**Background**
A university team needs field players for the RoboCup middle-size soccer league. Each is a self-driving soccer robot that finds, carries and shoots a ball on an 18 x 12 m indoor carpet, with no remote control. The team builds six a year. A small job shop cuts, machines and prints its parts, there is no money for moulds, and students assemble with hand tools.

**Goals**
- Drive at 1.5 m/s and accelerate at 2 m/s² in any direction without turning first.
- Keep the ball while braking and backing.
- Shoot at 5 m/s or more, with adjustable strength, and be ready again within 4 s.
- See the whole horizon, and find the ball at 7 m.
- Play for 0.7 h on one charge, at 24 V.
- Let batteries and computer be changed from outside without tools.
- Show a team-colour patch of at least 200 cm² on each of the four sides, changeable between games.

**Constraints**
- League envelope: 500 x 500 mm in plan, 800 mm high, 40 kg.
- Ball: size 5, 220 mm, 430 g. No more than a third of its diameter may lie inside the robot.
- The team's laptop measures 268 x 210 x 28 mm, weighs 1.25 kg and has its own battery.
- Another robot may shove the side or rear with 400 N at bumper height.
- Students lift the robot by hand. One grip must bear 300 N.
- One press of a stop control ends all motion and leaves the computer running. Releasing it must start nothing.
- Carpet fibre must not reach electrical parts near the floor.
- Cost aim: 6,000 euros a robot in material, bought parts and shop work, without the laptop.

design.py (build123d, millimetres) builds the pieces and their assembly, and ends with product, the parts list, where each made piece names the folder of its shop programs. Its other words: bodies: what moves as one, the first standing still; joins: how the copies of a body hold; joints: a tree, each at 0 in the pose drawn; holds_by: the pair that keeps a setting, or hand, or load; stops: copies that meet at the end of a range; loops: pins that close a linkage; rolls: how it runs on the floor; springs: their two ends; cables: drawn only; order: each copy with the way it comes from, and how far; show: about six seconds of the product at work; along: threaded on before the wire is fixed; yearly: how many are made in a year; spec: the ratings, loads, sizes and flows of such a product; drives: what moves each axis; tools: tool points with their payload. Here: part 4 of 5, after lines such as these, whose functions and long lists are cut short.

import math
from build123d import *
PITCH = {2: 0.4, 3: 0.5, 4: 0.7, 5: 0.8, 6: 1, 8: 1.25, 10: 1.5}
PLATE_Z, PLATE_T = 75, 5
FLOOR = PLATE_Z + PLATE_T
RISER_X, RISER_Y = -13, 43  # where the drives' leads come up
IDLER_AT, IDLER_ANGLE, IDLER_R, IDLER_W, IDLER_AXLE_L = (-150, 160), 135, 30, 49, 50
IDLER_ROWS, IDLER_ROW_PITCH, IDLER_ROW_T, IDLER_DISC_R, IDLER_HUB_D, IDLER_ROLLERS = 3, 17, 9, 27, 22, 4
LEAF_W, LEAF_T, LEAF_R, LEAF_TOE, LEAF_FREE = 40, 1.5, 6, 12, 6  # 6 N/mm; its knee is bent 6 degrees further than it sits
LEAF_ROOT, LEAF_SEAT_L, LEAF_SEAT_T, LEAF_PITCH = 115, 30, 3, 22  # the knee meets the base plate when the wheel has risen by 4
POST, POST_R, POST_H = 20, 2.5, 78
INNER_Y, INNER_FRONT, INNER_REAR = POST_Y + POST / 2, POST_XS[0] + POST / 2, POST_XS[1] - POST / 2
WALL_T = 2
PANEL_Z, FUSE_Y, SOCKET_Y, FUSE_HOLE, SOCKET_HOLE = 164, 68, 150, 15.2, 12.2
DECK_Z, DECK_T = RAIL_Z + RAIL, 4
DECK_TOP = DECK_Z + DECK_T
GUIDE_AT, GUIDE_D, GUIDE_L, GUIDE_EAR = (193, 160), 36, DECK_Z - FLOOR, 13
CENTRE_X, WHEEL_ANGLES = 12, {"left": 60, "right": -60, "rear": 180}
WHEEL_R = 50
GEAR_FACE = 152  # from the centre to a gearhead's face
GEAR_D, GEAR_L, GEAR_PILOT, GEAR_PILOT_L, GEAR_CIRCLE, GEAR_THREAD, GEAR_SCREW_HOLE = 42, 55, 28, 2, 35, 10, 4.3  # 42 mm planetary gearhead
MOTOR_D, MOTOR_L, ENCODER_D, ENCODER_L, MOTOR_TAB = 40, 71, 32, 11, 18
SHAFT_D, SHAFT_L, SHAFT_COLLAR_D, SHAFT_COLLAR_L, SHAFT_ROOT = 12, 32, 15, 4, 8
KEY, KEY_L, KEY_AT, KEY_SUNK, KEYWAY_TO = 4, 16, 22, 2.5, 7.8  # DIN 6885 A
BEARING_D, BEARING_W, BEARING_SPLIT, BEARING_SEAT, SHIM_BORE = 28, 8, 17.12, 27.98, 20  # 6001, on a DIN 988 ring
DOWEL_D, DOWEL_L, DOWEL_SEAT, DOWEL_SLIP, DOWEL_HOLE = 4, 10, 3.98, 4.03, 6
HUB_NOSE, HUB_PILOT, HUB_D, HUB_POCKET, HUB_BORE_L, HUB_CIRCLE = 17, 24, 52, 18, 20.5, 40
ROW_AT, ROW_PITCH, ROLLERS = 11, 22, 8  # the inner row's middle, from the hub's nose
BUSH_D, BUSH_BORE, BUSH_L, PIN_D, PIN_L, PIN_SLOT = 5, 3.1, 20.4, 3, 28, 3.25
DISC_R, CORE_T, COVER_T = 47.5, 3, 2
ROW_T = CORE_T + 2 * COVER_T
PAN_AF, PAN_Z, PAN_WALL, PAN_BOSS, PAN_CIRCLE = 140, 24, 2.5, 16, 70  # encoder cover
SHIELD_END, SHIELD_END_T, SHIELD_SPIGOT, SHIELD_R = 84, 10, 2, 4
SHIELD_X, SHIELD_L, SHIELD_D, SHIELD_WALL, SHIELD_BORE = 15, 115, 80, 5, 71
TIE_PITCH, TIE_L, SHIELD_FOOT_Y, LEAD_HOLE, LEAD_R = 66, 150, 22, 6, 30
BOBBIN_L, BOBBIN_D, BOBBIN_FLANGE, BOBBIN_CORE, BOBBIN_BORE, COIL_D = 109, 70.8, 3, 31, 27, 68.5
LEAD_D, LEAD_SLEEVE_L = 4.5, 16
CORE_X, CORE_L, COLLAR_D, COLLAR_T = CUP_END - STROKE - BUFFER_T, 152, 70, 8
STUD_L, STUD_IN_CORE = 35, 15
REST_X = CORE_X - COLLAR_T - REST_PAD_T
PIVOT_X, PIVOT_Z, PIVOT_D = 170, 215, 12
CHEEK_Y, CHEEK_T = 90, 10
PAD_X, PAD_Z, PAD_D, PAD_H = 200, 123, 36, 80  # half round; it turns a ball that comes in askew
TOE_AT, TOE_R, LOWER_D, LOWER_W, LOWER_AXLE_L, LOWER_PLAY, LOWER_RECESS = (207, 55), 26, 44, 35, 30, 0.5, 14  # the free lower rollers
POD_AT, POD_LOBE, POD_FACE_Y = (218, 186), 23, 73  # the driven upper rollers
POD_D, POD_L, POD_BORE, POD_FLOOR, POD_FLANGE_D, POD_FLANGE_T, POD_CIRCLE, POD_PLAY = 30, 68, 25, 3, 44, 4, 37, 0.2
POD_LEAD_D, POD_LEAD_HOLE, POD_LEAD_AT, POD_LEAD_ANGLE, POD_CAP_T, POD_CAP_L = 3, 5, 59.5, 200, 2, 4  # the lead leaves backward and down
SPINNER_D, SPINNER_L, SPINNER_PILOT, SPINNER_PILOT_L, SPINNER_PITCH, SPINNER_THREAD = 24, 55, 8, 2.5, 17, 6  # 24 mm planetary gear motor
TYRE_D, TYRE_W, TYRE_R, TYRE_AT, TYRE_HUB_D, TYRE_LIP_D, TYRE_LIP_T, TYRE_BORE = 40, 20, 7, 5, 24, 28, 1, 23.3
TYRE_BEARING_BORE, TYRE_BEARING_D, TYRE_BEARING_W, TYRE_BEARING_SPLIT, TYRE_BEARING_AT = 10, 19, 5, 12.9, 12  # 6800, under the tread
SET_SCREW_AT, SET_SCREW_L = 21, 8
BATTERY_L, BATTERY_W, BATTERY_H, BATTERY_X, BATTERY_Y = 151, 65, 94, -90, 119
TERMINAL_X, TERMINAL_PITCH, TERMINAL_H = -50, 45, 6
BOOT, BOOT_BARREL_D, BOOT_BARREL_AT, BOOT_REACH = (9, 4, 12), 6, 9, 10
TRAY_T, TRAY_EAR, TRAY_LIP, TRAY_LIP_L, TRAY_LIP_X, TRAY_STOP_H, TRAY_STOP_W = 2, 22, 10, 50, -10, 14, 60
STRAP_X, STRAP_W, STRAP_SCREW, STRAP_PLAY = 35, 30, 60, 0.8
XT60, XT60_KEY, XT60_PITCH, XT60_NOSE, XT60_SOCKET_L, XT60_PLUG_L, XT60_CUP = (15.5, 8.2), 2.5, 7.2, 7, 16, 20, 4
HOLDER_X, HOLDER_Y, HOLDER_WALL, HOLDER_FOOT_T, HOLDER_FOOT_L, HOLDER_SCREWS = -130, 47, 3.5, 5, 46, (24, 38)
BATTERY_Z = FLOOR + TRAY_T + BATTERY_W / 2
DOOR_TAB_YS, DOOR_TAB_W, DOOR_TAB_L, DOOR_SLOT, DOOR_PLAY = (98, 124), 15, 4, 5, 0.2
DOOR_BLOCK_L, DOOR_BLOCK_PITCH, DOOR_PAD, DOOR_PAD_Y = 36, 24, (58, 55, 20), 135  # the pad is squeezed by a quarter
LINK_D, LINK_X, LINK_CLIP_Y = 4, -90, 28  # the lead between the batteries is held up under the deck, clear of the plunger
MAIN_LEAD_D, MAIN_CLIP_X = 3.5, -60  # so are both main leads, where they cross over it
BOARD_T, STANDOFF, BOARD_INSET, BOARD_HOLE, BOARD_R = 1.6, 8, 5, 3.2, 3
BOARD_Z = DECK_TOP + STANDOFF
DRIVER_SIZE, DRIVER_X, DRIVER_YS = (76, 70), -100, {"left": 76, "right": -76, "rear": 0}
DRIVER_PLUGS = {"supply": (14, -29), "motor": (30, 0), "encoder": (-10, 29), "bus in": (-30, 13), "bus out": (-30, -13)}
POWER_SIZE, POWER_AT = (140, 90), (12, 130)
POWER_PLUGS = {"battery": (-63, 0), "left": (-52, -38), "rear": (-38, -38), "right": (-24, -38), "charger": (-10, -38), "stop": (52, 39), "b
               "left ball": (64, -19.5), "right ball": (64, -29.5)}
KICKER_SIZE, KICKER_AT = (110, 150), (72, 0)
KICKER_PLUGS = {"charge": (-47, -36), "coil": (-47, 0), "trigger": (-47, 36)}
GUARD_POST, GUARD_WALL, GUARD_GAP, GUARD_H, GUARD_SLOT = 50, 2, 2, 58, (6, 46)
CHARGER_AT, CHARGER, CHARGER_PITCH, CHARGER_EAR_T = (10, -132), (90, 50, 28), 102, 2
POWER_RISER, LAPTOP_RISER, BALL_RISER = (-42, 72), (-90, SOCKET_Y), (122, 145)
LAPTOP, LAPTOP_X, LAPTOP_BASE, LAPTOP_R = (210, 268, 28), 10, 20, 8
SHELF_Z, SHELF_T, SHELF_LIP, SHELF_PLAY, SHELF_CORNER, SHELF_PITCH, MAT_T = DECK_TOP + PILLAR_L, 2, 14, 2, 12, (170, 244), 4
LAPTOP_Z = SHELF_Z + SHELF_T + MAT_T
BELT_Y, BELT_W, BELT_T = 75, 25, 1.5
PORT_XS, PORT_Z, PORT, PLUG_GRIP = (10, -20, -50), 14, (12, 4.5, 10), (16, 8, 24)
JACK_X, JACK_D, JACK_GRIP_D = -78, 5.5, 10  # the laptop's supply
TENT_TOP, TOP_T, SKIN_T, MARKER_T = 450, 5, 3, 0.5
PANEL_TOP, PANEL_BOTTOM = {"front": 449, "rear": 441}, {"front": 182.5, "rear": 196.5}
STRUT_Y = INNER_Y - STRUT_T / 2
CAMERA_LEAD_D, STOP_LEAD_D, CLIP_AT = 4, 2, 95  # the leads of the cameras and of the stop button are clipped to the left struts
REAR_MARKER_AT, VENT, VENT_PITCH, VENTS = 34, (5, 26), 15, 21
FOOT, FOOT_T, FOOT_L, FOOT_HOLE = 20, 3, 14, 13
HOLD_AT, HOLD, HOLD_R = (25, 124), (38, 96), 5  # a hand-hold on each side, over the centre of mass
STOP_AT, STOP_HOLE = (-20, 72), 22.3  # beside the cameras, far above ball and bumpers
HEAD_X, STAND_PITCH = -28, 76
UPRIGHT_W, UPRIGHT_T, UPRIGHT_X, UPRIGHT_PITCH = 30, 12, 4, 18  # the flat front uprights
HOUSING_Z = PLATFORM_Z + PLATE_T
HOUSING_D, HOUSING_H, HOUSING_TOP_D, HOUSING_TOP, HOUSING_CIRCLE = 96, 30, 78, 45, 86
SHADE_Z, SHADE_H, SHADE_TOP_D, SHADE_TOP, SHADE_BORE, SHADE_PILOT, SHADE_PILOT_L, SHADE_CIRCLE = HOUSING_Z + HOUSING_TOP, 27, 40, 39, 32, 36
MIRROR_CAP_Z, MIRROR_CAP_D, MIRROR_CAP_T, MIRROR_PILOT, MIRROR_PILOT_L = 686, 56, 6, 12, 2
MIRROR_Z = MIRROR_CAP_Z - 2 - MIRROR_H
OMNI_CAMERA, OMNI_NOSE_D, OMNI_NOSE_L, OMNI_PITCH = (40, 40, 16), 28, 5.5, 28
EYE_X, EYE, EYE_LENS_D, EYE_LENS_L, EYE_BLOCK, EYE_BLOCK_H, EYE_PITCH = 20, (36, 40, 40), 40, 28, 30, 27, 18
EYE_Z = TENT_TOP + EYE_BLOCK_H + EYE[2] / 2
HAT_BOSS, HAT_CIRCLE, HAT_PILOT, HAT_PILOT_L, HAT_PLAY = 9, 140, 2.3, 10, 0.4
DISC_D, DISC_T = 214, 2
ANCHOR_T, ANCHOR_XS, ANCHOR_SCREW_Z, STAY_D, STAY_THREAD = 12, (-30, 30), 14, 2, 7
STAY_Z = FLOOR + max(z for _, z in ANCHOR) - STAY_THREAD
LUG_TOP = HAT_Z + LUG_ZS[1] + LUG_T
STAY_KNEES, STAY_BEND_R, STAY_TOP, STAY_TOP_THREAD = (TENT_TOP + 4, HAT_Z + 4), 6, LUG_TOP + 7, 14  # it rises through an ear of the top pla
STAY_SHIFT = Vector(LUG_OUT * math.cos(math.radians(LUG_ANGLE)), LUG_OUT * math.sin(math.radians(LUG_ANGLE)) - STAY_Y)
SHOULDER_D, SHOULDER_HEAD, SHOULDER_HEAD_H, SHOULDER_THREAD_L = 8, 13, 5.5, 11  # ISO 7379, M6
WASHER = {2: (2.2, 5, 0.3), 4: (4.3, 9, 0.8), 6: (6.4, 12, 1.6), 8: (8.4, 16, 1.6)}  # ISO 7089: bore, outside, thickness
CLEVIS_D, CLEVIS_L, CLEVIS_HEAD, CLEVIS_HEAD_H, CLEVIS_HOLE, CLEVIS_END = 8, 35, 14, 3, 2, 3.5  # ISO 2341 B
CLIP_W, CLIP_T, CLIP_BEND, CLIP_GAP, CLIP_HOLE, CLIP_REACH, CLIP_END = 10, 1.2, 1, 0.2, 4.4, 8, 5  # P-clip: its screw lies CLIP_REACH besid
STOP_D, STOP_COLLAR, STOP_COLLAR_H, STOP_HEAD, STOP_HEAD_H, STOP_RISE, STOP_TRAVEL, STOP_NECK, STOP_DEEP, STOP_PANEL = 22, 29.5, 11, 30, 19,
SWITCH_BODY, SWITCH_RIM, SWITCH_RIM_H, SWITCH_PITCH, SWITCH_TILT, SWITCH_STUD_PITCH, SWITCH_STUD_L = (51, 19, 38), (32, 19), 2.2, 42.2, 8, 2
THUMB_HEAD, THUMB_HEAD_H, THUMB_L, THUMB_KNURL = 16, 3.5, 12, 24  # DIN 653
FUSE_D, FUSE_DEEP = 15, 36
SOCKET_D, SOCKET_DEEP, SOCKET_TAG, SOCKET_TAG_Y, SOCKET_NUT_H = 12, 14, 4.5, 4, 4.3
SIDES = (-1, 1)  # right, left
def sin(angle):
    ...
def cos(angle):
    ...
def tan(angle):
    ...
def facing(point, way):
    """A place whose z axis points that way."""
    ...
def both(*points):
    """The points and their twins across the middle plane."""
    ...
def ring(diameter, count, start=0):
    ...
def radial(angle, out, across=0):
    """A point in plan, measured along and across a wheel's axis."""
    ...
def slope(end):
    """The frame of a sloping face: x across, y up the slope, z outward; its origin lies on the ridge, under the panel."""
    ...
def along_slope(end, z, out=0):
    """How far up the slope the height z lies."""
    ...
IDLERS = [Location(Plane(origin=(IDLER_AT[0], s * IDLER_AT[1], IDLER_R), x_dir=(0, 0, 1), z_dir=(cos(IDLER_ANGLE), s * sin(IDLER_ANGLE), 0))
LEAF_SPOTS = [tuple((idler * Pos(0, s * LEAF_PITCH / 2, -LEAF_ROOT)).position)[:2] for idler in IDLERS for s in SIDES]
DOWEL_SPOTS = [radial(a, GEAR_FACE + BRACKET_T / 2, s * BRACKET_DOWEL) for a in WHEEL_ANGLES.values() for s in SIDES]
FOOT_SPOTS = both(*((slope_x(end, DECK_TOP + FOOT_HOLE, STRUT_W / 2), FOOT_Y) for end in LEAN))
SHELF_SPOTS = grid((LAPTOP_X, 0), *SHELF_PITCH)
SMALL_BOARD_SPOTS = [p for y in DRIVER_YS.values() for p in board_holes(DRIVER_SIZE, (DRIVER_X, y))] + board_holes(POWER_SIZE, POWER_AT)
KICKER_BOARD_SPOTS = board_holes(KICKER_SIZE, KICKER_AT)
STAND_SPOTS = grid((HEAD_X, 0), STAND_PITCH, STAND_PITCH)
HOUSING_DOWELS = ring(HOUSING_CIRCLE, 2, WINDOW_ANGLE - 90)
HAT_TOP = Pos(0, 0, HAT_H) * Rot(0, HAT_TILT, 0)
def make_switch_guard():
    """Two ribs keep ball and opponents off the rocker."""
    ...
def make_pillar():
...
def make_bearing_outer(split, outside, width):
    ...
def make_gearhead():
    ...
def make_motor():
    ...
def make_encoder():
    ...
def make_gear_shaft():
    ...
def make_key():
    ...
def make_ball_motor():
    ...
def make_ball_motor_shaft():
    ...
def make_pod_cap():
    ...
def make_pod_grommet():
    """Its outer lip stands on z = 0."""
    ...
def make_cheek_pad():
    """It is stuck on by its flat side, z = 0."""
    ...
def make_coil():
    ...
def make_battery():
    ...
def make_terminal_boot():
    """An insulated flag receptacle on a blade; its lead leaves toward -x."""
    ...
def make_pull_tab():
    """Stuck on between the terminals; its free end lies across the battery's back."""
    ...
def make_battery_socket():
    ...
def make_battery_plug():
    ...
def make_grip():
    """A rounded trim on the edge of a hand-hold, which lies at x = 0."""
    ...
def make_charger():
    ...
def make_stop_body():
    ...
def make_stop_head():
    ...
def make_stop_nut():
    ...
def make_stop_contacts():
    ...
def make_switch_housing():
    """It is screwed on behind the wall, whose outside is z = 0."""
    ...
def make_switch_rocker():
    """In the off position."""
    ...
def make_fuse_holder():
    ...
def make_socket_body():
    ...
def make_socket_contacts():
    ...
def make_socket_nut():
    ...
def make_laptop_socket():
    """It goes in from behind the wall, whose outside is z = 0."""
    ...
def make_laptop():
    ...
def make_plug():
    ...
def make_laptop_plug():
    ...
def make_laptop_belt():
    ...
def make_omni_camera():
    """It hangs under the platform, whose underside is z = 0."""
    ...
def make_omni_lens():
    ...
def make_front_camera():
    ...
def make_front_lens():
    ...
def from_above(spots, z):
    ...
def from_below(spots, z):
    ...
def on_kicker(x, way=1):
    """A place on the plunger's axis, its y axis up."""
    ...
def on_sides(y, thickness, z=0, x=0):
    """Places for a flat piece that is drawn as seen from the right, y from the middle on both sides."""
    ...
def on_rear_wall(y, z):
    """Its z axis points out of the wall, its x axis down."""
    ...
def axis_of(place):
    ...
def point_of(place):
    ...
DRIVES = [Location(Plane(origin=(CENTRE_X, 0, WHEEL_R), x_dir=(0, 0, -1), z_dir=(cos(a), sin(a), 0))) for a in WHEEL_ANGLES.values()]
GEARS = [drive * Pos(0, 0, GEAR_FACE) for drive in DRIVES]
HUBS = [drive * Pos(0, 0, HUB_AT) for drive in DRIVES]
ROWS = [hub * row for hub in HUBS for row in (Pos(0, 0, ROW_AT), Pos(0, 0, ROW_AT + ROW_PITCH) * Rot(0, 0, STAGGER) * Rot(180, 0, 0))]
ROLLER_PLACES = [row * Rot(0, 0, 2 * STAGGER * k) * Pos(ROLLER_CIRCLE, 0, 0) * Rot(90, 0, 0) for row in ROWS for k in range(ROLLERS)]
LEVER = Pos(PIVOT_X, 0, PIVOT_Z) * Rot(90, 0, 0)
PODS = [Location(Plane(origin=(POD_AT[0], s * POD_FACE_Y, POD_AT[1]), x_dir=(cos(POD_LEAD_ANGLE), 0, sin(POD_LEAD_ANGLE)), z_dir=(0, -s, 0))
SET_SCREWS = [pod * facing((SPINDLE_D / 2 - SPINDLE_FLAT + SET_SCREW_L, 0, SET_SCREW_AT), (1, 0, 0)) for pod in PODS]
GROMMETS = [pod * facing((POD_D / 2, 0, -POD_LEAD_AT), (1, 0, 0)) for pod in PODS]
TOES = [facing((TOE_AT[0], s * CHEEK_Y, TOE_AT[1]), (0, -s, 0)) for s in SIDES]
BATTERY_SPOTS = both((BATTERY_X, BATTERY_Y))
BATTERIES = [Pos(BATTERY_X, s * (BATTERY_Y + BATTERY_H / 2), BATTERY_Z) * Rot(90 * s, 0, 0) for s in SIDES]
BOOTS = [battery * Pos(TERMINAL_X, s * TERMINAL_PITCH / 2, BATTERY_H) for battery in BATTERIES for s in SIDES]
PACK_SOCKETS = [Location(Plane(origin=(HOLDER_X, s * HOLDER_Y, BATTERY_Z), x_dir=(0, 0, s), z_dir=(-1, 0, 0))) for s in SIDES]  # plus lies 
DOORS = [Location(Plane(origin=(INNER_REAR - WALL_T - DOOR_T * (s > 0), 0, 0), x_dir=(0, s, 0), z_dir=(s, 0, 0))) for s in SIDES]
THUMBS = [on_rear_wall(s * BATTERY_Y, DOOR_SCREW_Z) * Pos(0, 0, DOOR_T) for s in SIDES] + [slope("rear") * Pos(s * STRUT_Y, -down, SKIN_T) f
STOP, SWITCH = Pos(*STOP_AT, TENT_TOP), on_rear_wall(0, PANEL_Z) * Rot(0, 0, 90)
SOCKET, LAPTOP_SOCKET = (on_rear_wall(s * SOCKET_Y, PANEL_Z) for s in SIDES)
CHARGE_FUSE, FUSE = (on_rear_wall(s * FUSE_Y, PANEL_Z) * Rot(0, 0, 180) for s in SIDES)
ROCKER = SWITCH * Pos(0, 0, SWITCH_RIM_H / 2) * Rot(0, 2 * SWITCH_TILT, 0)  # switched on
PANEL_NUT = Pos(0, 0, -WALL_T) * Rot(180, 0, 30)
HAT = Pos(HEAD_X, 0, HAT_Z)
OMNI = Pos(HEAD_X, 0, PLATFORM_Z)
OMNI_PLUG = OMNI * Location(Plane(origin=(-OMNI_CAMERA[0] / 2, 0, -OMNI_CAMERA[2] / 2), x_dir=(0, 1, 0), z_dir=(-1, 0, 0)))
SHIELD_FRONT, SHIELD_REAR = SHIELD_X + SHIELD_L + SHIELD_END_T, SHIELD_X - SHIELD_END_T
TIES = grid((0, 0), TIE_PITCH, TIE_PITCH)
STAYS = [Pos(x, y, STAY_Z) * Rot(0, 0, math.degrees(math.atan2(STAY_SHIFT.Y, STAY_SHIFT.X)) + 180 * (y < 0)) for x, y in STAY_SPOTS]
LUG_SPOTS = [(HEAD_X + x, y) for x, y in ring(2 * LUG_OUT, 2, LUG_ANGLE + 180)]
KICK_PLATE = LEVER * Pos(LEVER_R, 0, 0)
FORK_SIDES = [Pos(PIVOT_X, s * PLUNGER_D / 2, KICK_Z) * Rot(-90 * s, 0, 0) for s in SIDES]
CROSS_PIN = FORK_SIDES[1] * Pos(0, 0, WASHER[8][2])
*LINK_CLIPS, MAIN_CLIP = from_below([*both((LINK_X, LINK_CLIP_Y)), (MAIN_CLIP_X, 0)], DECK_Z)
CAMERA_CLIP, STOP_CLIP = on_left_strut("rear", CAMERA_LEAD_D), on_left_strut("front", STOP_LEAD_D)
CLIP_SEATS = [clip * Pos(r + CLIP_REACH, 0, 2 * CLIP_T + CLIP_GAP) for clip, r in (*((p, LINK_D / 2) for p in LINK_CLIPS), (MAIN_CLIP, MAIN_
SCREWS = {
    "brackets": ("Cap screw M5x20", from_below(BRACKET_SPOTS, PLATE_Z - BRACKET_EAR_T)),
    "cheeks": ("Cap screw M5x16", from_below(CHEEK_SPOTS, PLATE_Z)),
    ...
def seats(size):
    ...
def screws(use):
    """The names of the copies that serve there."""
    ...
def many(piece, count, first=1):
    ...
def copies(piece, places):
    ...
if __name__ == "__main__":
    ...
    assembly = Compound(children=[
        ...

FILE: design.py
        *copies(make_guide_cap(), from_above(both(GUIDE_AT), DECK_TOP)),  # Guide cap
        *copies(make_motor_bracket(), [gear * Rot(0, 0, 90) for gear in GEARS]),  # Motor bracket
        *copies(make_dowel(DOWEL_D, DOWEL_L), from_above(DOWEL_SPOTS, FLOOR - DOWEL_L)),  # Bracket dowel
        *copies(make_gearhead(), GEARS),  # Gearhead
        *copies(make_motor(), GEARS),  # Motor
        *copies(make_encoder(), GEARS),  # Encoder
        *copies(make_gear_shaft(), GEARS),  # Gear shaft
        *copies(make_key(), [gear * Pos(SHAFT_D / 2 - KEY_SUNK, 0, KEY_AT) * Rot(0, 90, 0) for gear in GEARS]),  # Key
        *copies(make_washer(SHIM_BORE + 0.06, BEARING_D, SHAFT_COLLAR_L - GEAR_PILOT_L), [gear * Pos(0, 0, GEAR_PILOT_L) for gear in GEARS]),  # Bearing shim
        *copies(make_bearing_inner(SHAFT_D, BEARING_SPLIT, BEARING_W), [gear * Pos(0, 0, SHAFT_COLLAR_L) for gear in GEARS]),  # Bearing inner ring
        *copies(make_bearing_outer(BEARING_SPLIT, BEARING_D, BEARING_W), [gear * Pos(0, 0, SHAFT_COLLAR_L) for gear in GEARS]),  # Bearing outer ring
        *copies(make_wheel_hub(), HUBS),  # Wheel hub
        *copies(make_washer(4.3, 16, 1.2), [hub * Pos(0, 0, HUB_BORE_L) for hub in HUBS]),  # Hub washer
        *copies(make_wheel_core(), [row * Pos(0, 0, -CORE_T / 2) for row in ROWS]),  # Wheel core
        *copies(make_wheel_cover(), [row * Pos(0, 0, z) for row in ROWS for z in (CORE_T / 2, -ROW_T / 2)]),  # Wheel cover
        *copies(make_roller(), ROLLER_PLACES),  # Roller
        *copies(make_roller_bush(), ROLLER_PLACES),  # Roller bush
        *copies(make_dowel(PIN_D, PIN_L), [p * Pos(0, 0, -PIN_L / 2) for p in ROLLER_PLACES]),  # Roller pin
        Pos(CENTRE_X, 0, PAN_Z) * make_encoder_cover(),  # Encoder cover-1
        *copies(make_motor_foam(), [drive * Pos(0, 0, (PAN_AF - PAN_WALL) / 2) for drive in DRIVES]),  # Motor foam
        *copies(make_shield_end(), [on_kicker(SHIELD_X), on_kicker(SHIELD_X + SHIELD_L, -1)]),  # Shield end
        on_kicker(SHIELD_X) * make_shield_tube(),  # Shield tube-1
        on_kicker(SHIELD_X + SHIELD_SPIGOT) * make_bobbin(),  # Bobbin-1
        on_kicker(SHIELD_X + SHIELD_SPIGOT + BOBBIN_FLANGE) * make_coil(),  # Coil-1
        on_kicker(SHIELD_X + SHIELD_L - SHIELD_SPIGOT, -1) * make_bobbin_packing(),  # Bobbin packing-1
        on_kicker(SHIELD_X + SHIELD_SPIGOT + BOBBIN_FLANGE, -1) * Pos(0, LEAD_R) * make_washer(LEAD_D, LEAD_HOLE - 0.1, LEAD_SLEEVE_L),  # Lead sleeve-1
        *copies(make_rod(5, TIE_L), [on_kicker(SHIELD_X + (SHIELD_L + TIE_L) / 2) * Pos(*p) for p in TIES]),  # Tie rod
        *copies(make_nut(5, 8, 4.7, 1.5), [end * Pos(*p) for end in (on_kicker(SHIELD_REAR, -1), on_kicker(SHIELD_FRONT)) for p in TIES] + from_below(LEAF_SPOTS, PLATE_Z - LEAF_SEAT_T - LEAF_T)),  # Lock nut M5
        on_kicker(SHIELD_FRONT) * make_front_bush(),  # Front bush-1
        on_kicker(SHIELD_REAR, -1) * make_spring_cup(),  # Spring cup-1
        on_kicker(CORE_X) * make_plunger_core(),  # Plunger core-1
        on_kicker(CORE_X + CORE_L + STUD_L - STUD_IN_CORE) * make_rod(10, STUD_L),  # Plunger stud-1
        on_kicker(CORE_X + CORE_L) * make_plunger_nose(),  # Plunger nose-1
        on_kicker(CORE_X, -1) * make_plunger_collar(),  # Plunger collar-1
        on_kicker(CORE_X) * make_buffer_ring(),  # Buffer ring-1
        on_kicker(CORE_X) * make_return_spring(),  # Return spring-1
        Pos(REST_X, 0, FLOOR) * make_plunger_rest(),  # Plunger rest-1
        on_kicker(REST_X) * make_rest_pad(),  # Rest pad-1
        CROSS_PIN * make_clevis_pin(),  # Cross pin-1
        *copies(make_washer(*WASHER[8]), FORK_SIDES),  # Cross pin washer
        CROSS_PIN * Pos(0, 0, CLEVIS_END - CLEVIS_L) * Rot(90, 0, 0) * Pos(0, 0, CLEVIS_D / 2) * make_split_pin(),  # Split pin-1
        LEVER * make_kick_lever(),  # Kick lever-1
        LEVER * make_lever_sleeve(),  # Lever sleeve-1
        LEVER * make_lever_shaft(),  # Lever shaft-1
        *copies(make_lever_spacer(), [facing((PIVOT_X, s * CHEEK_Y, PIVOT_Z), (0, -s, 0)) for s in SIDES]),  # Lever spacer
        KICK_PLATE * make_kick_plate(),  # Kick plate-1
        *copies(make_cheek(), from_above(both((0, CHEEK_Y + CHEEK_T / 2)), 0)),  # Cheek
        *copies(make_cheek_pad(), [Pos(PAD_X, s * CHEEK_Y, PAD_Z) * Rot(90 * s, 0, 0) for s in SIDES]),  # Cheek pad
        *copies(make_shoulder_screw(LOWER_AXLE_L), TOES),  # Lower axle
        *copies(make_lower_roller(), [toe * Pos(0, 0, LOWER_PLAY) for toe in TOES]),  # Lower roller
        *copies(make_motor_pod(), PODS),  # Motor pod
        *copies(make_pod_cap(), [pod * Pos(0, 0, -POD_L) for pod in PODS]),  # Pod cap
        *copies(make_pod_grommet(), GROMMETS),  # Pod grommet
        *copies(make_ball_motor(), PODS),  # Ball motor
        *copies(make_ball_motor_shaft(), PODS),  # Ball motor shaft
        *copies(make_bearing_inner(TYRE_BEARING_BORE, TYRE_BEARING_SPLIT, TYRE_BEARING_W), [pod * Pos(0, 0, TYRE_BEARING_AT) for pod in PODS]),  # Tyre bearing inner ring
        *copies(make_bearing_outer(TYRE_BEARING_SPLIT, TYRE_BEARING_D, TYRE_BEARING_W), [pod * Pos(0, 0, TYRE_BEARING_AT) for pod in PODS]),  # Tyre bearing outer ring
        *copies(make_tyre_hub(), [pod * Pos(0, 0, TYRE_AT) for pod in PODS]),  # Tyre hub
        *copies(make_set_screw(3, SET_SCREW_L), SET_SCREWS),  # Set screw
        *copies(make_ball_tyre(), [pod * Pos(0, 0, TYRE_AT) for pod in PODS]),  # Ball tyre
        Pos(0, 0, 0) * make_hood(),  # Hood-1
        *copies(make_battery_tray(), from_above(BATTERY_SPOTS, FLOOR)),  # Battery tray
        *copies(make_battery(), BATTERIES),  # Battery
        *copies(make_terminal_boot(), BOOTS),  # Terminal boot
        *copies(make_pull_tab(), [battery * Pos(-BATTERY_L / 2, 0, BATTERY_H) for battery in BATTERIES]),  # Pull tab
        *copies(make_battery_plug(), PACK_SOCKETS),  # Battery plug
        *copies(make_battery_socket(), PACK_SOCKETS),  # Battery socket
        *copies(make_socket_holder(), from_above(both((HOLDER_X, HOLDER_Y)), FLOOR)),  # Socket holder
        *copies(make_battery_strap(), from_above(both((BATTERY_X + STRAP_X, BATTERY_Y)), FLOOR + TRAY_T)),  # Battery strap
        *copies(make_battery_door(), DOORS),  # Battery door
        *copies(make_battery_pad(), [on_rear_wall(s * DOOR_PAD_Y, BATTERY_Z) * Rot(0, 180, 90) for s in SIDES]),  # Battery pad
        *copies(make_door_block(), from_above(both((INNER_REAR + POST / 2, BATTERY_Y)), DECK_Z)),  # Door block
        *copies(make_thumb_screw(), THUMBS),  # Thumb screw
        *copies(make_p_clip(LINK_D), LINK_CLIPS),  # Link clip
        MAIN_CLIP * make_p_clip(2 * MAIN_LEAD_D),  # Main lead clip-1
        CAMERA_CLIP * make_p_clip(2 * CAMERA_LEAD_D),  # Camera clip-1
        STOP_CLIP * make_p_clip(2 * STOP_LEAD_D),  # Stop lead clip-1
        *copies(make_washer(*WASHER[4]), CLIP_SEATS),  # Clip washer
        STOP * make_stop_body(),  # Stop button body-1
        STOP * make_stop_head(),  # Stop button head-1
        STOP * Pos(0, 0, STOP_PANEL - TOP_T) * make_stop_nut(),  # Stop button nut-1
        STOP * make_stop_contacts(),  # Stop button contacts-1
        SWITCH * make_switch_housing(),  # Main switch-1
        ROCKER * Pos(0, 0, -SWITCH_RIM_H / 2) * make_switch_rocker(),  # Main switch rocker-1
        SWITCH * make_switch_guard(),  # Switch guard-1
        FUSE * make_fuse_holder(),  # Fuse holder-1
        CHARGE_FUSE * make_fuse_holder(),  # Charge fuse holder-1
        *copies(make_nut(FUSE_D, 19, 3), [FUSE * PANEL_NUT, CHARGE_FUSE * PANEL_NUT]),  # Fuse holder nut
        SOCKET * make_socket_body(),  # Charge socket-1
        SOCKET * make_socket_contacts(),  # Charge socket contacts-1
        SOCKET * make_socket_nut(),  # Charge socket nut-1
        LAPTOP_SOCKET * make_laptop_socket(),  # Laptop socket-1
        LAPTOP_SOCKET * make_nut(SOCKET_D, 14, 2),  # Laptop socket nut-1
        *copies(make_standoff(STANDOFF), from_above(SMALL_BOARD_SPOTS + KICKER_BOARD_SPOTS, DECK_TOP)),  # Short standoff
        *copies(make_standoff(GUARD_POST), from_above(KICKER_BOARD_SPOTS, BOARD_Z + BOARD_T)),  # Long standoff
        *copies(make_driver_board(), [Pos(DRIVER_X, y, BOARD_Z) for y in DRIVER_YS.values()]),  # Driver board
        Pos(*POWER_AT, BOARD_Z) * make_power_board(),  # Power board-1
        Pos(*KICKER_AT, BOARD_Z) * make_kicker_board(),  # Kicker board-1
        Pos(*KICKER_AT, BOARD_Z + BOARD_T + GUARD_POST) * make_capacitor_guard(),  # Capacitor guard-1
        Pos(*CHARGER_AT, DECK_TOP) * make_charger(),  # Capacitor charger-1
        *copies(make_pillar(), from_above(SHELF_SPOTS, DECK_TOP) + from_above(STAND_SPOTS[:2], TENT_TOP)),  # Pillar
        *copies(make_stand_upright(), from_above(both((UPRIGHT_X, STAND_PITCH / 2)), TENT_TOP)),  # Stand upright
        Pos(LAPTOP_X, 0, SHELF_Z) * make_laptop_shelf(),  # Laptop shelf-1
        Pos(LAPTOP_X, 0, SHELF_Z + SHELF_T) * make_laptop_mat(),  # Laptop mat-1
        Pos(LAPTOP_X, 0, LAPTOP_Z) * make_laptop(),  # Laptop-1
        *copies(make_laptop_belt(), from_above(both((LAPTOP_X, BELT_Y)), SHELF_Z)),  # Laptop strap
        *copies(make_plug(), [Pos(x, LAPTOP[1] / 2, LAPTOP_Z + PORT_Z) * Rot(-90, 0, 0) for x in PORT_XS[:2]]),  # USB plug
        *copies(make_plug(), [Pos(PORT_XS[2], LAPTOP[1] / 2, LAPTOP_Z + PORT_Z) * Rot(-90, 0, 0), OMNI_PLUG]),  # Camera plug
        Pos(JACK_X, LAPTOP[1] / 2, LAPTOP_Z + PORT_Z) * Rot(-90, 0, 0) * make_laptop_plug(),  # Laptop plug-1
        *copies(make_front_strut(), [Pos(0, s * STRUT_Y, 0) * slope("front") for s in SIDES]),  # Front strut
        *copies(make_rear_strut(), [Pos(0, s * STRUT_Y, 0) * slope("rear") for s in SIDES]),  # Rear strut
        *copies(make_strut_foot(), [Pos(x, y, DECK_TOP) * Rot(0, 0, 180 if y > 0 else 0) * Pos(0, -FOOT_HOLE, 0) for x, y in FOOT_SPOTS]),  # Strut foot
        *copies(make_gable(), on_sides(INNER_Y, SKIN_T)),  # Gable
        slope("front") * make_front_panel(),  # Front panel-1
        slope("rear") * make_rear_panel(),  # Rear panel-1
        *copies(make_slope_marker(), [slope("front") * Pos(0, along_slope("front", PANEL_TOP["front"]), SKIN_T), slope("rear") * Pos(0, -REAR_MARKER_AT, SKIN_T)]),  # Slope marker
        *copies(make_side_marker(), on_sides(INNER_Y + SKIN_T, MARKER_T)),  # Side marker
        Pos(0, 0, TENT_TOP - TOP_T) * make_top_plate(),  # Top plate-1
        *copies(make_grip(), from_above(both((HOLD_AT[0] - HOLD[0] / 2, HOLD_AT[1])), TENT_TOP - TOP_T / 2)),  # Grip
        Pos(EYE_X, 0, TENT_TOP) * make_camera_block(),  # Camera block-1
        Pos(EYE_X, 0, EYE_Z) * make_front_camera(),  # Front camera-1
        Pos(EYE_X + EYE[0] / 2, 0, EYE_Z) * Rot(0, 90, 0) * make_front_lens(),  # Front lens-1
        OMNI * make_platform(),  # Platform-1
        OMNI * make_omni_camera(),  # Omni camera-1
        OMNI * Pos(0, 0, OMNI_NOSE_L) * make_omni_lens(),  # Omni lens-1
        Pos(HEAD_X, 0, HOUSING_Z) * make_camera_housing(),  # Camera housing-1
        *copies(make_dowel(DOWEL_D, DOWEL_L), [OMNI * Pos(*p) for p in HOUSING_DOWELS]),  # Housing dowel
        Pos(HEAD_X, 0, SHADE_Z) * make_lens_shade(),  # Lens shade-1
        Pos(HEAD_X, 0, SHADE_Z + SHADE_H) * make_inner_tube(),  # Inner tube-1
        Pos(HEAD_X, 0, MIRROR_CAP_Z) * make_mirror_cap(),  # Mirror cap-1
        Pos(HEAD_X, 0, MIRROR_Z) * make_mirror(),  # Mirror-1
        Pos(HEAD_X, 0, MIRROR_Z) * make_needle(),  # Needle-1
        Pos(HEAD_X, 0, HOUSING_Z + HOUSING_H) * make_outer_tube(),  # Outer tube-1
        HAT * make_hat(),  # Hat-1
        HAT * HAT_TOP * make_top_marker(),  # Top marker-1
        *copies(make_tapping_screw(2.9, 9.5), [HAT * HAT_TOP * Pos(*p, DISC_T) for p in ring(HAT_CIRCLE, 4, 45)]),  # Marker screw

        *copies(make_stay_anchor(), on_sides(INNER_Y + WALL_T, ANCHOR_T, FLOOR)),  # Stay anchor
        *copies(make_stay(), STAYS),  # Stay
        *copies(make_washer(*WASHER[2]), from_above(LUG_SPOTS, LUG_TOP)),  # Stay washer
        *copies(make_nut(2, 4, 1.6), [p for k in (0, 1) for p in from_above(LUG_SPOTS, LUG_TOP + WASHER[2][2] + 1.6 * k)]),  # Stay nut
        *copies(make_cap_screw(3, 10), seats("Cap screw M3x10")),  # Cap screw M3x10
        *copies(make_cap_screw(3, 30), seats("Cap screw M3x30")),  # Cap screw M3x30
        *copies(make_cap_screw(4, 10), seats("Cap screw M4x10")),  # Cap screw M4x10
        *copies(make_cap_screw(4, 20), seats("Cap screw M4x20")),  # Cap screw M4x20
        *copies(make_cap_screw(4, 40), seats("Cap screw M4x40")),  # Cap screw M4x40
        *copies(make_cap_screw(4, 55), seats("Cap screw M4x55")),  # Cap screw M4x55
        *copies(make_cap_screw(5, 16), seats("Cap screw M5x16")),  # Cap screw M5x16
        *copies(make_cap_screw(5, 20), seats("Cap screw M5x20")),  # Cap screw M5x20
        *copies(make_cap_screw(5, 30), seats("Cap screw M5x30")),  # Cap screw M5x30
        *copies(make_cap_screw(6, 16), seats("Cap screw M6x16")),  # Cap screw M6x16
        *copies(make_button_screw(3, 6), seats("Button screw M3x6")),  # Button screw M3x6
        *copies(make_button_screw(3, 8), seats("Button screw M3x8")),  # Button screw M3x8
        *copies(make_button_screw(3, 16), seats("Button screw M3x16")),  # Button screw M3x16
        *copies(make_button_screw(4, 8), seats("Button screw M4x8")),  # Button screw M4x8
        *copies(make_button_screw(4, 10), seats("Button screw M4x10")),  # Button screw M4x10
        *copies(make_button_screw(4, 12), seats("Button screw M4x12")),  # Button screw M4x12
        *copies(make_button_screw(4, 14), seats("Button screw M4x14")),  # Button screw M4x14
        *copies(make_button_screw(5, 12), seats("Button screw M5x12")),  # Button screw M5x12
        *copies(make_button_screw(5, 16), seats("Button screw M5x16")),  # Button screw M5x16
        *copies(make_button_screw(6, 20), seats("Button screw M6x20")),  # Button screw M6x20
        *copies(make_countersunk_screw(3, 8), seats("Countersunk screw M3x8")),  # Countersunk screw M3x8
        *copies(make_countersunk_screw(4, 10), seats("Countersunk screw M4x10")),  # Countersunk screw M4x10
        *copies(make_countersunk_screw(5, 12), seats("Countersunk screw M5x12")),  # Countersunk screw M5x12
        *copies(make_countersunk_screw(5, 20), seats("Countersunk screw M5x20")),  # Countersunk screw M5x20
        *copies(make_countersunk_screw(5, 35), seats("Countersunk screw M5x35")),  # Countersunk screw M5x35
        *copies(make_countersunk_screw(8, 20), seats("Countersunk screw M8x20")),  # Countersunk screw M8x20
    ])


# Words for the product

BLACK, ANODISED, MATT, OLIVE, CYAN = "#15181a plastic", "#17191a anodised aluminium", "#1b201b paint", "#55583f anodised aluminium", "#8ff0dc plastic"
PLATE_ALLOY, SHEET_ALLOY, SECTION_ALLOY = "aluminium 6061-T6", "aluminium 5052-H32", "aluminium 6063-T6"
GEARMOTOR = "planetary gear motor 42 mm, 24 V, 150 W, 19:1, 400 rpm, 2.7 N m, keyed shaft 12, push-on terminals, 500-line encoder with keyed plug"
STOP_BUTTON = "emergency stop button 22 mm, 30 mm head, twist release, 1 NC"
MAIN_SWITCH = "rocker switch 32 x 19, 1-pole, 50 A at 80 V DC, M5 studs, two M3 inserts at 42.2"
CHARGE_SOCKET = "DC barrel socket, panel 5.5 x 2.5, M12, 24 V 5 A"
LAPTOP_INLET = "keyed round panel socket M12 x 1 for a screw-locked plug, 2 pins, 48 V 5 A"
IDLER = "omni wheel 60 x 49, three rows of four rubber rollers, plain bore 8, 25 kg"
BALL_MOTOR = "planetary gear motor 24 mm, 24 V, 11 W, 6.6:1, 1150 rpm, 0.06 N m, flatted shaft 4 x 25 in ball bearings, with suppression capacitor"
SCREW_STANDARDS = {"Cap": "ISO4762", "Button": "ISO7380", "Countersunk": "ISO10642"}
X, Y, Z, BACK, RIGHT, BELOW = [1, 0, 0], [0, 1, 0], [0, 0, 1], [-1, 0, 0], [0, -1, 0], [0, 0, -1]
OUTWARD = [RIGHT, Y]


def made(name, material, finish, **more):
    return {name: {"folder": name.lower().replace(" ", "_"), "material": material, "finish": finish, **more}}


def bought(name, what, material, finish, grams, **more):
    return {name: {"bought": what, "material": material, "finish": finish, "grams": grams, **more}}


def thread(male, d, start, end, pitch=None):
    return {"male": male, "d": d, "pitch": pitch or PITCH[d], "from": list(start), "to": list(end)}


def put(names, way=None, travel=40, **more):
    return {"put": [names] if isinstance(names, str) else names, **({"from": list(way), "travel": travel} if way else {}), **more}


def group(name, steps, way=None, travel=40, **more):
    """Built aside, then brought in."""
    return [{"group": name, "steps": steps}, put("@" + name, way, travel, **more)]


def drive_in(use, part=slice(None), travel=45):
    """The screws of one use, a step for each direction."""
    ways = {}
    for name, place in list(zip(screws(use), SCREWS[use][1]))[part]:
        ways.setdefault(tuple(axis_of(place)), []).append(name)
    return [put(names, way, travel) for way, names in ways.items()]


def back(way):
    return [-v for v in way]


def row_steps(row):
    """One row of rollers on its hub: cover, core, rollers on their pins, cover, screws."""
    way = back(axis_of(ROWS[row]))
    steps = [put(f"Wheel cover-{2 * row + 1}", way), put(f"Wheel core-{row + 1}", way)]
    for k in range(row * ROLLERS + 1, (row + 1) * ROLLERS + 1):
        along = axis_of(ROLLER_PLACES[k - 1])
        steps += group(f"roller {k}", [put(f"Roller-{k}"), put(f"Roller bush-{k}", back(along), 25), put(f"Roller pin-{k}", along, 30)], way, 40)
    return steps + [put(f"Wheel cover-{2 * row + 2}", way)] + drive_in("wheel rows", slice(4 * row, 4 * row + 4), 30)


def drive_steps(k):
    out, n = axis_of(DRIVES[k]), k + 1
    return group(f"drive {n}", [
        put(f"Motor bracket-{n}"), put(many("Bracket dowel", 2, 2 * k + 1), Z, 15),
        put([f"{piece}-{n}" for piece in ("Gearhead", "Motor", "Encoder", "Gear shaft")], back(out)), *drive_in("gearheads", slice(4 * k, 4 * k + 4)),
        put(f"Motor foam-{n}", Z, 15),
        put(f"Bearing shim-{n}", out), put([f"Bearing inner ring-{n}", f"Bearing outer ring-{n}"], out), put(f"Key-{n}", BELOW),
        *group(f"wheel {n}", [put(f"Wheel hub-{n}"), *row_steps(2 * k), *row_steps(2 * k + 1)], out, 50),
        put(f"Hub washer-{n}", out), *drive_in("hubs", slice(k, n))], BELOW, 110)


def side_steps(k):
    """Bumper, corner blocks, skid and guide post of one side."""
    n, hand = k + 1, ("Right", "Left")[k]
    return [
        *group(f"bumper {n}", [put(f"Side bumper-{n}"), put([f"Clinch nut M5-{n}", f"Clinch nut M5-{n + 2}"], BELOW, 70), put(f"Side rubber-{n}", OUTWARD[k])], BELOW, 90),
        *group(f"heel {n}", [put(f"Heel block-{n}"), put([f"Insert M4-{n}", f"Insert M4-{n + 2}"], Z)], BELOW, 90),
        *group(f"corner {n}", [put(f"{hand} corner block-1"), put(f"Insert M4-{n + 4}", BELOW), put(f"Skid-{n}", BELOW), *drive_in("skids", slice(k, n))], BELOW, 90),
        *group(f"guide {n}", [put(f"Guide post-{n}"), put(f"Guide sleeve-{n}", Z, 110)], Z, 60)]


def idler_steps(k):
    n, out, rollers = k + 1, axis_of(IDLERS[k]), IDLER_ROWS * IDLER_ROLLERS
    return [
        put(f"Spring seat-{n}", BELOW, 90),
        *group(f"idler {n}", [put(f"Idler spring-{n}"), put(f"Idler washer-{n}", out), put([f"Idler wheel-{n}", *many("Idler roller", rollers, k * rollers + 1)], out),
                              put(f"Idler axle-{n}", out, 70), put(f"Lock nut M6-{n}", back(out), 20)], BELOW, 90),
        *drive_in("idler springs", slice(2 * k, 2 * n)), put(many("Lock nut M5", 2, 9 + 2 * k), BELOW)]


def cheek_steps(k):
    """A cheek with its pad, its lower roller and its driven roller."""
    n, out, inward = k + 1, OUTWARD[k], OUTWARD[1 - k]
    return group(f"cheek {n}", [
        put(f"Cheek-{n}"), put(f"Cheek pad-{n}", inward), put(f"Lower roller-{n}", inward), put(f"Lower axle-{n}", inward, 50),
        *group(f"pod {n}", [put(f"Motor pod-{n}"), put([f"Ball motor-{n}", f"Ball motor shaft-{n}"], out, 100), *drive_in("ball motors", slice(2 * k, 2 * n)),
                             put(f"Pod grommet-{n}", axis_of(GROMMETS[k]), 10), put(f"Pod cap-{n}", out)], out, 60),
        *drive_in("pods", slice(3 * k, 3 * n)),
        *group(f"tyre hub {n}", [put(f"Tyre hub-{n}"), put([f"Tyre bearing inner ring-{n}", f"Tyre bearing outer ring-{n}"], out)], inward),
        put(f"Set screw-{n}", axis_of(SET_SCREWS[k]), 15), put(f"Ball tyre-{n}", inward)], X, 130)


def battery_steps(k):
    """A pack slides in from behind and is plugged in, and its door is shut: all by hand."""
    n = k + 1
    return [
        *group(f"pack {n}", [put(f"Battery-{n}"), put(f"Pull tab-{n}", OUTWARD[1 - k]), put(many("Terminal boot", 2, 2 * k + 1), OUTWARD[1 - k])], BACK, 210), put(f"Battery plug-{n}", BACK, 100),
        *group(f"door {n}", [put(f"Battery door-{n}"), put(f"Battery pad-{n}", X)], path=[[0, 0, DOOR_TAB_L + 0.5], [-70, 0, 0]]), put(f"Thumb screw-{n}", BACK)]


def wheel_body(k):
    n = k + 1
    return [*(f"{piece}-{n}" for piece in ("Gear shaft", "Key", "Bearing inner ring", "Wheel hub", "Hub washer")), screws("hubs")[k], *screws("wheel rows")[8 * k:8 * n],
            *many("Wheel core", 2, 2 * k + 1), *many("Wheel cover", 4, 4 * k + 1), *many("Roller pin", 2 * ROLLERS, 2 * ROLLERS * k + 1)]


def cable(d, colour, *path):
    """A lead along straights, with a bend of three and a half diameters' radius at each corner."""
    points = [Vector(*p) for p in path]
    ways = [(b - a).normalized() for a, b in zip(points, points[1:])]
    stations = [(points[0], ways[0])]
    for corner, before, after in zip(points[1:], ways, ways[1:]):
        reach = 3.5 * d * tan(before.get_angle(after) / 2)
        stations += [(corner - before * reach, before), (corner + after * reach, after)]
    stations.append((points[-1], ways[-1]))
    return {"d": d, "finish": f"{colour} rubber", "through": [["frame", [round(v, 2) for v in p], [round(v, 4) for v in way]] for p, way in stations]}


PLUG_Z = BOARD_Z + BOARD_T + 12  # where a lead leaves its plug on a board


def board_plug(centre, plug, z=PLUG_Z):
    return centre[0] + plug[0], centre[1] + plug[1], z


def driver_plug(wheel, plug, z=PLUG_Z):
    return board_plug((DRIVER_X, DRIVER_YS[wheel]), DRIVER_PLUGS[plug], z)


def power_plug(plug, z=PLUG_Z):
    return board_plug(POWER_AT, POWER_PLUGS[plug], z)


def kicker_plug(plug, z=PLUG_Z):
    return board_plug(KICKER_AT, KICKER_PLUGS[plug], z)


def pin(plug, x, y):
    return plug[0] + x, plug[1] + y, plug[2]


def raised(point, z):
    return point[0], point[1], z


def arch(d, colour, start, end, z, *over):
    """From one upright plug to another, at the height z."""
    return cable(d, colour, start, raised(start, z), *(raised(p, z) for p in over), raised(end, z), end)


def drive_lead(wheel, plug, side, lane, z):
    """From a motor or an encoder up through both bushings on that side, and over to the wheel's driver."""
    angle = WHEEL_ANGLES[wheel]
    across = math.copysign(1, sin(120 * side - angle))
    d, colour, out, reach, level = (4.5, "red", 23, MOTOR_TAB + 1, WHEEL_R) if plug == "motor" else (3.5, "grey", 19, ENCODER_D / 2 - 1, WHEEL_R - 7)
    riser = (RISER_X + lane[0], side * RISER_Y + lane[1])
    return cable(d, colour, (*radial(angle, GEAR_FACE - GEAR_L - MOTOR_L - 26 + out, across * reach), level), (*riser, level), (*riser, z), driver_plug(wheel, plug, z), driver_plug(wheel, plug))


def through_clip(clip, d, side):
    """Two points on a lead's way up through one side of a clip on a strut."""
    return sorted(((clip * Pos(side * d / 2, y, CLIP_T + d)).position for y in (-17, 17)), key=lambda p: p.Z)


def camera_lead(port, side, *onward):
    """From the laptop through the clip on the rear strut, and on."""
    return cable(CAMERA_LEAD_D, "black", (port, PORT_Y, PORT_LEVEL), (port, 178, PORT_LEVEL), *through_clip(CAMERA_CLIP, CAMERA_LEAD_D, side), *onward)


def stop_lead(side):
    """From the power board through the clip on the front strut to a terminal of the stop button."""
    plug, terminal = pin(power_plug("stop"), 1.25 * side, 0), (STOP_AT[0], STOP_AT[1] - 14 * side, TENT_TOP - STOP_DEEP)
    return cable(STOP_LEAD_D, "yellow", plug, raised(plug, 300), *through_clip(STOP_CLIP, STOP_LEAD_D, side), raised(terminal, 390 - 3 * side), terminal)


def ball_lead(side):
    """From a ball motor under the deck to the front bushing, and over to the power board."""
    pod, level, over = PODS[side > 0], DECK_Z - 9, 226 - 4 * side
    start, out = ((pod * Pos(r, 0, -POD_LEAD_AT)).position for r in (7, (POD_AT[1] - level) / -sin(POD_LEAD_ANGLE)))
    riser, plug = (BALL_RISER[0] + 3 * side, BALL_RISER[1] + 3 * side), power_plug("left ball" if side > 0 else "right ball")
    across = [] if side > 0 else [(100, out.Y, level), (100, 112, level)]
    return cable(POD_LEAD_D, "black", start, out, *across, (*riser, level), (*riser, over), (82, 138, over) if side > 0 else (112, 104, over), raised(plug, over), plug)


def main_lead(pole, over, *start):
    """On through the clip over the plunger, up through the deck and over to the power board; plus is pole 1."""
    clip = [(MAIN_CLIP_X - pole * MAIN_LEAD_D / 2, y, DECK_Z - CLIP_T - MAIN_LEAD_D) for y in (-25, 17)]
    riser, plug = (POWER_RISER[0] - 2.5 * pole, POWER_RISER[1] + 2.5 * pole), pin(power_plug("battery"), 0, pole * XT60_PITCH / 2)
    return cable(MAIN_LEAD_D, "red" if pole > 0 else "black", *start, *clip, (*riser, PANEL_Z), (*riser, over), raised(plug, over), plug)


def pack_lead(side, level):
    """From a terminal of the battery on that side to the pack's plug; the upper one has level 1."""
    boot, plug = (BATTERY_X + TERMINAL_X - BOOT_REACH, side * BOOT_Y, BATTERY_Z + level * TERMINAL_PITCH / 2), pack_pin(side, level, HOLDER_X - XT60_PLUG_L)
    return cable(3.5, "red" if side == level else "black", boot, (LOOP_X, *boot[1:]), (LOOP_X, *plug[1:]), plug)


def pack_pin(side, level, x=HOLDER_X + XT60_SOCKET_L + XT60_CUP):
    return x, side * HOLDER_Y, BATTERY_Z + level * XT60_PITCH / 2


BOOT_Y, LOOP_X, RISE_X = BATTERY_Y - BATTERY_H / 2 - BOOT_BARREL_AT, -163, -97
WALL_X = INNER_REAR - WALL_T
STUD_X, PORT_Y, PORT_LEVEL = INNER_REAR + SWITCH_BODY[2] + SWITCH_STUD_L, LAPTOP[1] / 2 + PLUG_GRIP[2], LAPTOP_Z + PORT_Z
CHARGER_IN, CHARGER_OUT = ((CHARGER_AT[0] + x, CHARGER_AT[1], DECK_TOP + CHARGER[2]) for x in (-34, -14))
LINK_Z, FUSE_TIP, FUSE_TAG = DECK_Z - CLIP_T - LINK_D / 2, WALL_X + FUSE_DEEP + 6, WALL_X + FUSE_DEEP - 5
FUSE_THREAD = thread(True, FUSE_D, (0, 0, 0), (0, 0, -12), 1)
OMNI_LEAD = point_of(OMNI_PLUG * Pos(0, 0, PLUG_GRIP[2]))
RUN = 630
RUN_TURN = -round(math.degrees(RUN / WHEEL_R) / 2)
HANDS = ("right", "left")
IDLER_TURNS = {f"{hand} idler": round(math.degrees(RUN / IDLER_R) * cos(s * IDLER_ANGLE - WHEEL_ANGLES["left"])) for hand, s in zip(HANDS, SIDES)}
BACKSPIN = {f"{hand} ball roller": 1440 for hand in HANDS}
SHOULDER_THREAD = [thread(True, 6, (0, 0, 0), (0, 0, -SHOULDER_THREAD_L))]
STAY_HEAD = (STAY_SHIFT.length, 0, STAY_TOP - STAY_Z)

product = {
    "name": "RoboCup middle-size soccer robot",
    "yearly": 6,  # one team's players and a spare
    "pieces": {
        **made("Base plate", PLATE_ALLOY, ANODISED), **made("Deck", PLATE_ALLOY, ANODISED),
        **made("Side bumper", SHEET_ALLOY, MATT), **made("Rear bumper", SHEET_ALLOY, MATT),
        **made("Side rubber", "rubber EPDM", "#1c231a rubber"), **made("Rear rubber", "rubber EPDM", "#1c231a rubber"),
        **made("Left corner block", "PETG", BLACK), **made("Right corner block", "PETG", BLACK), **made("Heel block", "PETG", BLACK),
        **made("Idler spring", "stainless spring steel 301", "stainless steel"), **made("Spring seat", PLATE_ALLOY, ANODISED),
        **made("Corner post", PLATE_ALLOY, ANODISED), **made("Side rail", SECTION_ALLOY, "aluminium"),
        **made("Left wall", SHEET_ALLOY, MATT), **made("Right wall", SHEET_ALLOY, MATT), **made("Rear wall", SHEET_ALLOY, MATT),
        **made("Wheel guard", "PETG", BLACK), **made("Guide post", PLATE_ALLOY, ANODISED), **made("Guide sleeve", "foam", "black foam"), **made("Guide cap", PLATE_ALLOY, "aluminium"),
        **made("Motor bracket", PLATE_ALLOY, ANODISED), **made("Wheel hub", "aluminium 7075-T6", "aluminium"),
        **made("Wheel core", PLATE_ALLOY, ANODISED), **made("Wheel cover", PLATE_ALLOY, ANODISED),
        **made("Roller", "TPU", "#262626 rubber"), **made("Roller bush", "brass C360", "brass"), **made("Encoder cover", "PETG", BLACK), **made("Motor foam", "foam", "black foam"),
        **made("Shield end", "mild steel S235", "zinc steel"), **made("Shield tube", "mild steel S235", "zinc steel"),
        **made("Bobbin", "acetal (POM)", "white plastic"), **made("Bobbin packing", "rubber EPDM", "black rubber"),
        **made("Front bush", "acetal (POM)", BLACK), **made("Spring cup", "acetal (POM)", BLACK),
        **made("Plunger core", "free-cutting steel 11SMnPb30", "nickel"), **made("Plunger nose", "PA6", BLACK), **made("Plunger collar", "aluminium 7075-T6", "aluminium"),
        **made("Buffer ring", "rubber NBR", "black rubber"), **made("Return spring", "spring steel", "spring steel"),
        **made("Plunger rest", PLATE_ALLOY, "aluminium"), **made("Rest pad", "rubber NBR", "black rubber"),
        **made("Kick lever", "aluminium 7075-T6", ANODISED), **made("Lever sleeve", "phosphor bronze", "bronze"), **made("Lever shaft", "stainless steel 303", "stainless steel"),
        **made("Lever spacer", SECTION_ALLOY, ANODISED), **made("Kick plate", SHEET_ALLOY, "#39443b anodised aluminium"),
        **made("Cheek", PLATE_ALLOY, ANODISED), **made("Hood", "PA12", "gloss black paint"), **made("Lower roller", "acetal (POM)", BLACK),
        **made("Motor pod", PLATE_ALLOY, ANODISED), **made("Tyre hub", PLATE_ALLOY, ANODISED), **made("Ball tyre", "TPU", "#262626 rubber"),
        **made("Battery tray", SHEET_ALLOY, "aluminium"), **made("Battery strap", SHEET_ALLOY, "aluminium"), **made("Battery pad", "foam", "black foam"),
        **made("Driver board", "FR4", "green plastic"), **made("Power board", "FR4", "green plastic"), **made("Kicker board", "FR4", "green plastic"),
        **made("Capacitor guard", "PETG", "orange plastic"), **made("Pillar", PLATE_ALLOY, ANODISED),
        **made("Laptop shelf", SHEET_ALLOY, "aluminium"), **made("Laptop mat", "foam", "black foam"),
        **made("Front strut", SECTION_ALLOY, "aluminium"), **made("Rear strut", SECTION_ALLOY, "aluminium"), **made("Strut foot", SECTION_ALLOY, "aluminium"),
        **made("Gable", "ABS", "#2c3132 plastic"), **made("Front panel", "ABS", "#202422 plastic"), **made("Rear panel", "ABS", "#202422 plastic"),
        **made("Slope marker", "card", CYAN), **made("Side marker", "card", CYAN),
        **made("Top plate", PLATE_ALLOY, ANODISED), **made("Camera block", PLATE_ALLOY, ANODISED), **made("Platform", PLATE_ALLOY, "aluminium"),
        **made("Camera housing", PLATE_ALLOY, OLIVE), **made("Lens shade", PLATE_ALLOY, OLIVE), **made("Inner tube", "acrylic", "clear"), **made("Outer tube", "acrylic", "clear"),
        **made("Mirror cap", PLATE_ALLOY, ANODISED), **made("Mirror", PLATE_ALLOY, "polished aluminium"), **made("Needle", PLATE_ALLOY, ANODISED),
        **made("Hat", "PA12", "#20251f paint"), **made("Top marker", "ABS", "#fff6fb plastic"), **made("Stand upright", PLATE_ALLOY, "#2b3020 anodised aluminium"),
        **made("Stay", "stainless steel 304", "dark grey steel", flexible=True, threads=[thread(True, 2, (0, 0, 0), (0, 0, STAY_THREAD + 1)), thread(True, 2, (*STAY_HEAD[:2], STAY_HEAD[2] - STAY_TOP_THREAD), STAY_HEAD)]),
        **made("Stay anchor", PLATE_ALLOY, ANODISED, threads=[thread(False, 2, (HEAD_X, STAY_Z - FLOOR - 1, ANCHOR_T / 2), (HEAD_X, STAY_Z + STAY_THREAD - FLOOR, ANCHOR_T / 2))]),
        **made("Skid", "acetal (POM)", BLACK), **made("Switch guard", "PETG", BLACK),
        **made("Battery door", SHEET_ALLOY, MATT), **made("Door block", PLATE_ALLOY, "aluminium"), **made("Socket holder", "PETG", BLACK),
        **bought("Gearhead", GEARMOTOR, "steel", "steel", 320, threads=[thread(False, 4, (*p, 0), (*p, -GEAR_THREAD)) for p in ring(GEAR_CIRCLE, 4, 45)]),
        **bought("Motor", GEARMOTOR, "steel", "black paint", 480), **bought("Encoder", GEARMOTOR, "pa6", "grey plastic", 20),
        **bought("Gear shaft", GEARMOTOR, "steel C45", "steel", 40, threads=[thread(False, 4, (0, 0, SHAFT_L), (0, 0, SHAFT_L - GEAR_THREAD))]),
        **bought("Key", "parallel key DIN6885 A 4 x 4 x 16, steel C45", "steel C45", "bright steel", 1.9),
        **bought("Bearing shim", "shim ring 20 x 28 x 2, steel, DIN 988", "steel", "bright steel", 4.7),
        **bought("Hub washer", "large or penny washer M4, 16 x 1.2, zinc steel", "mild steel", "zinc steel", 1.8),
        **bought("Idler wheel", IDLER, "pa6", BLACK, 52), **bought("Idler roller", IDLER, "TPU", "#262626 rubber", 2.9),
        **bought("Idler axle", f"shoulder screw ISO7379 8 x {IDLER_AXLE_L}, M6, 12.9", "alloy steel 42CrMo4", "blackened steel", 27, threads=SHOULDER_THREAD),
        **bought("Lower axle", f"shoulder screw ISO7379 8 x {LOWER_AXLE_L}, M6, 12.9", "alloy steel 42CrMo4", "blackened steel", 19, threads=SHOULDER_THREAD),
        **bought("Ball motor", BALL_MOTOR, "steel", "steel", 115, threads=[thread(False, 3, (*p, 0), (*p, -SPINNER_THREAD)) for p in ring(SPINNER_PITCH, 2, 90)]),
        **bought("Ball motor shaft", BALL_MOTOR, "steel C45", "steel", 3), **bought("Pod cap", "round end plug for tube 30 x 2.5", "LDPE", BLACK, 1.6),
        **bought("Pod grommet", "rubber grommet, bore 3, for a 5 mm hole in a 3 mm wall", "rubber", "black rubber", 0.15),
        **bought("Cheek pad", "self-adhesive half-round foam profile 36 x 18, 80 long", "foam", "black foam", 4),
        **bought("Coil", "enamelled copper wire 1.25 mm, wound to a solenoid coil of 1165 turns, 2.5 ohm", "copper", "copper", 2000),
        **bought("Lead sleeve", "silicone insulating sleeving, 4.5 bore, 2.5 kV", "silicone", "white rubber", 0.2),
        **bought("Cross pin", "clevis pin ISO2341 B 8 x 35, 2 mm cross hole, zinc-plated", "free-cutting steel", "zinc steel", 17.24),
        **bought("Split pin", "opened split pin ISO1234 2 x 16, in 8 mm pin, zinc-plated steel", "mild steel", "zinc steel", 0.416, set=True),
        **bought("Link clip", "nylon P-clip 4 mm, 10 wide, M4, black", "pa6", BLACK, 0.55, flexible=True),
        **bought("Main lead clip", "nylon P-clip 7 mm, 10 wide, M4, black", "pa6", BLACK, 0.7, flexible=True),
        **bought("Camera clip", "nylon P-clip 8 mm, 10 wide, M4, black", "pa6", BLACK, 0.75, flexible=True),
        **bought("Stop lead clip", "nylon P-clip 4 mm, 10 wide, M4, black", "pa6", BLACK, 0.55, flexible=True),
        **bought("Battery", "sealed lead-acid battery 12 V 7 Ah, 151 x 65 x 94", "ABS", "#33363a plastic", 2500),
        **bought("Terminal boot", "insulated flag receptacle 6.3, crimped on its lead", "pa6", "yellow plastic", 1.5), **bought("Pull tab", "self-adhesive webbing pull tab 20 mm", "fabric", "black fabric", 2, flexible=True),
        **bought("Battery plug", "XT60 female plug with sheath, 60 A", "pa6", "yellow plastic", 5), **bought("Battery socket", "XT60 male connector, 60 A", "pa6", "yellow plastic", 3.5),
        **bought("Thumb screw", "knurled thumb screw M4 x 12, low, head 16 x 3.5", "stainless steel 303", "blackened steel", 6.3, threads=[thread(True, 4, (0, 0, 0), (0, 0, -THUMB_L))]),
        **bought("Grip", "edge protection profile with steel core for 5 mm plate, 11 x 15, 86 long", "PVC", BLACK, 12),
        **bought("Capacitor charger", "capacitor charging converter, 24 V to 200 V, 45 W, isolated", "aluminium", "aluminium", 170),
        **bought("Stop button body", STOP_BUTTON, "pa6", "yellow plastic", 14, threads=[thread(True, STOP_D, (0, 0, -STOP_NECK), (0, 0, -0.5), 1.5)]),
        **bought("Stop button head", STOP_BUTTON, "pa6", "red plastic", 9), **bought("Stop button contacts", STOP_BUTTON, "pa6", "grey plastic", 17),
        **bought("Stop button nut", STOP_BUTTON, "pa6", "grey plastic", 4, threads=[thread(False, STOP_D, (0, 0, -STOP_PANEL - 6), (0, 0, -STOP_PANEL), 1.5)]),
        **bought("Main switch", MAIN_SWITCH, "pa66", BLACK, 62, threads=[thread(False, 3, (s * SWITCH_PITCH / 2, 0, -WALL_T), (s * SWITCH_PITCH / 2, 0, -WALL_T - 6)) for s in SIDES]),
        **bought("Main switch rocker", MAIN_SWITCH, "pa66", "red plastic", 3),
        **bought("Fuse holder", "panel fuse holder 6.3 x 32 with fuse, 32 V 30 A", "pa6", BLACK, 16, threads=[FUSE_THREAD]),
        **bought("Charge fuse holder", "panel fuse holder 6.3 x 32 with fuse, 32 V 5 A", "pa6", BLACK, 16, threads=[FUSE_THREAD]),
        **bought("Fuse holder nut", "panel nut M15 x 1", "brass", "nickel", 3, threads=[thread(False, FUSE_D, (0, 0, 0), (0, 0, 3), 1)]),
        **bought("Charge socket", CHARGE_SOCKET, "pa6", BLACK, 2, threads=[thread(True, SOCKET_D, (0, 0, 0), (0, 0, -SOCKET_DEEP), 1)]),
        **bought("Charge socket contacts", CHARGE_SOCKET, "brass", "nickel", 0.55),
        **bought("Charge socket nut", CHARGE_SOCKET, "brass", "nickel", 2.1, threads=[thread(False, SOCKET_D, (0, 0, -WALL_T), (0, 0, -WALL_T - SOCKET_NUT_H), 1)]),
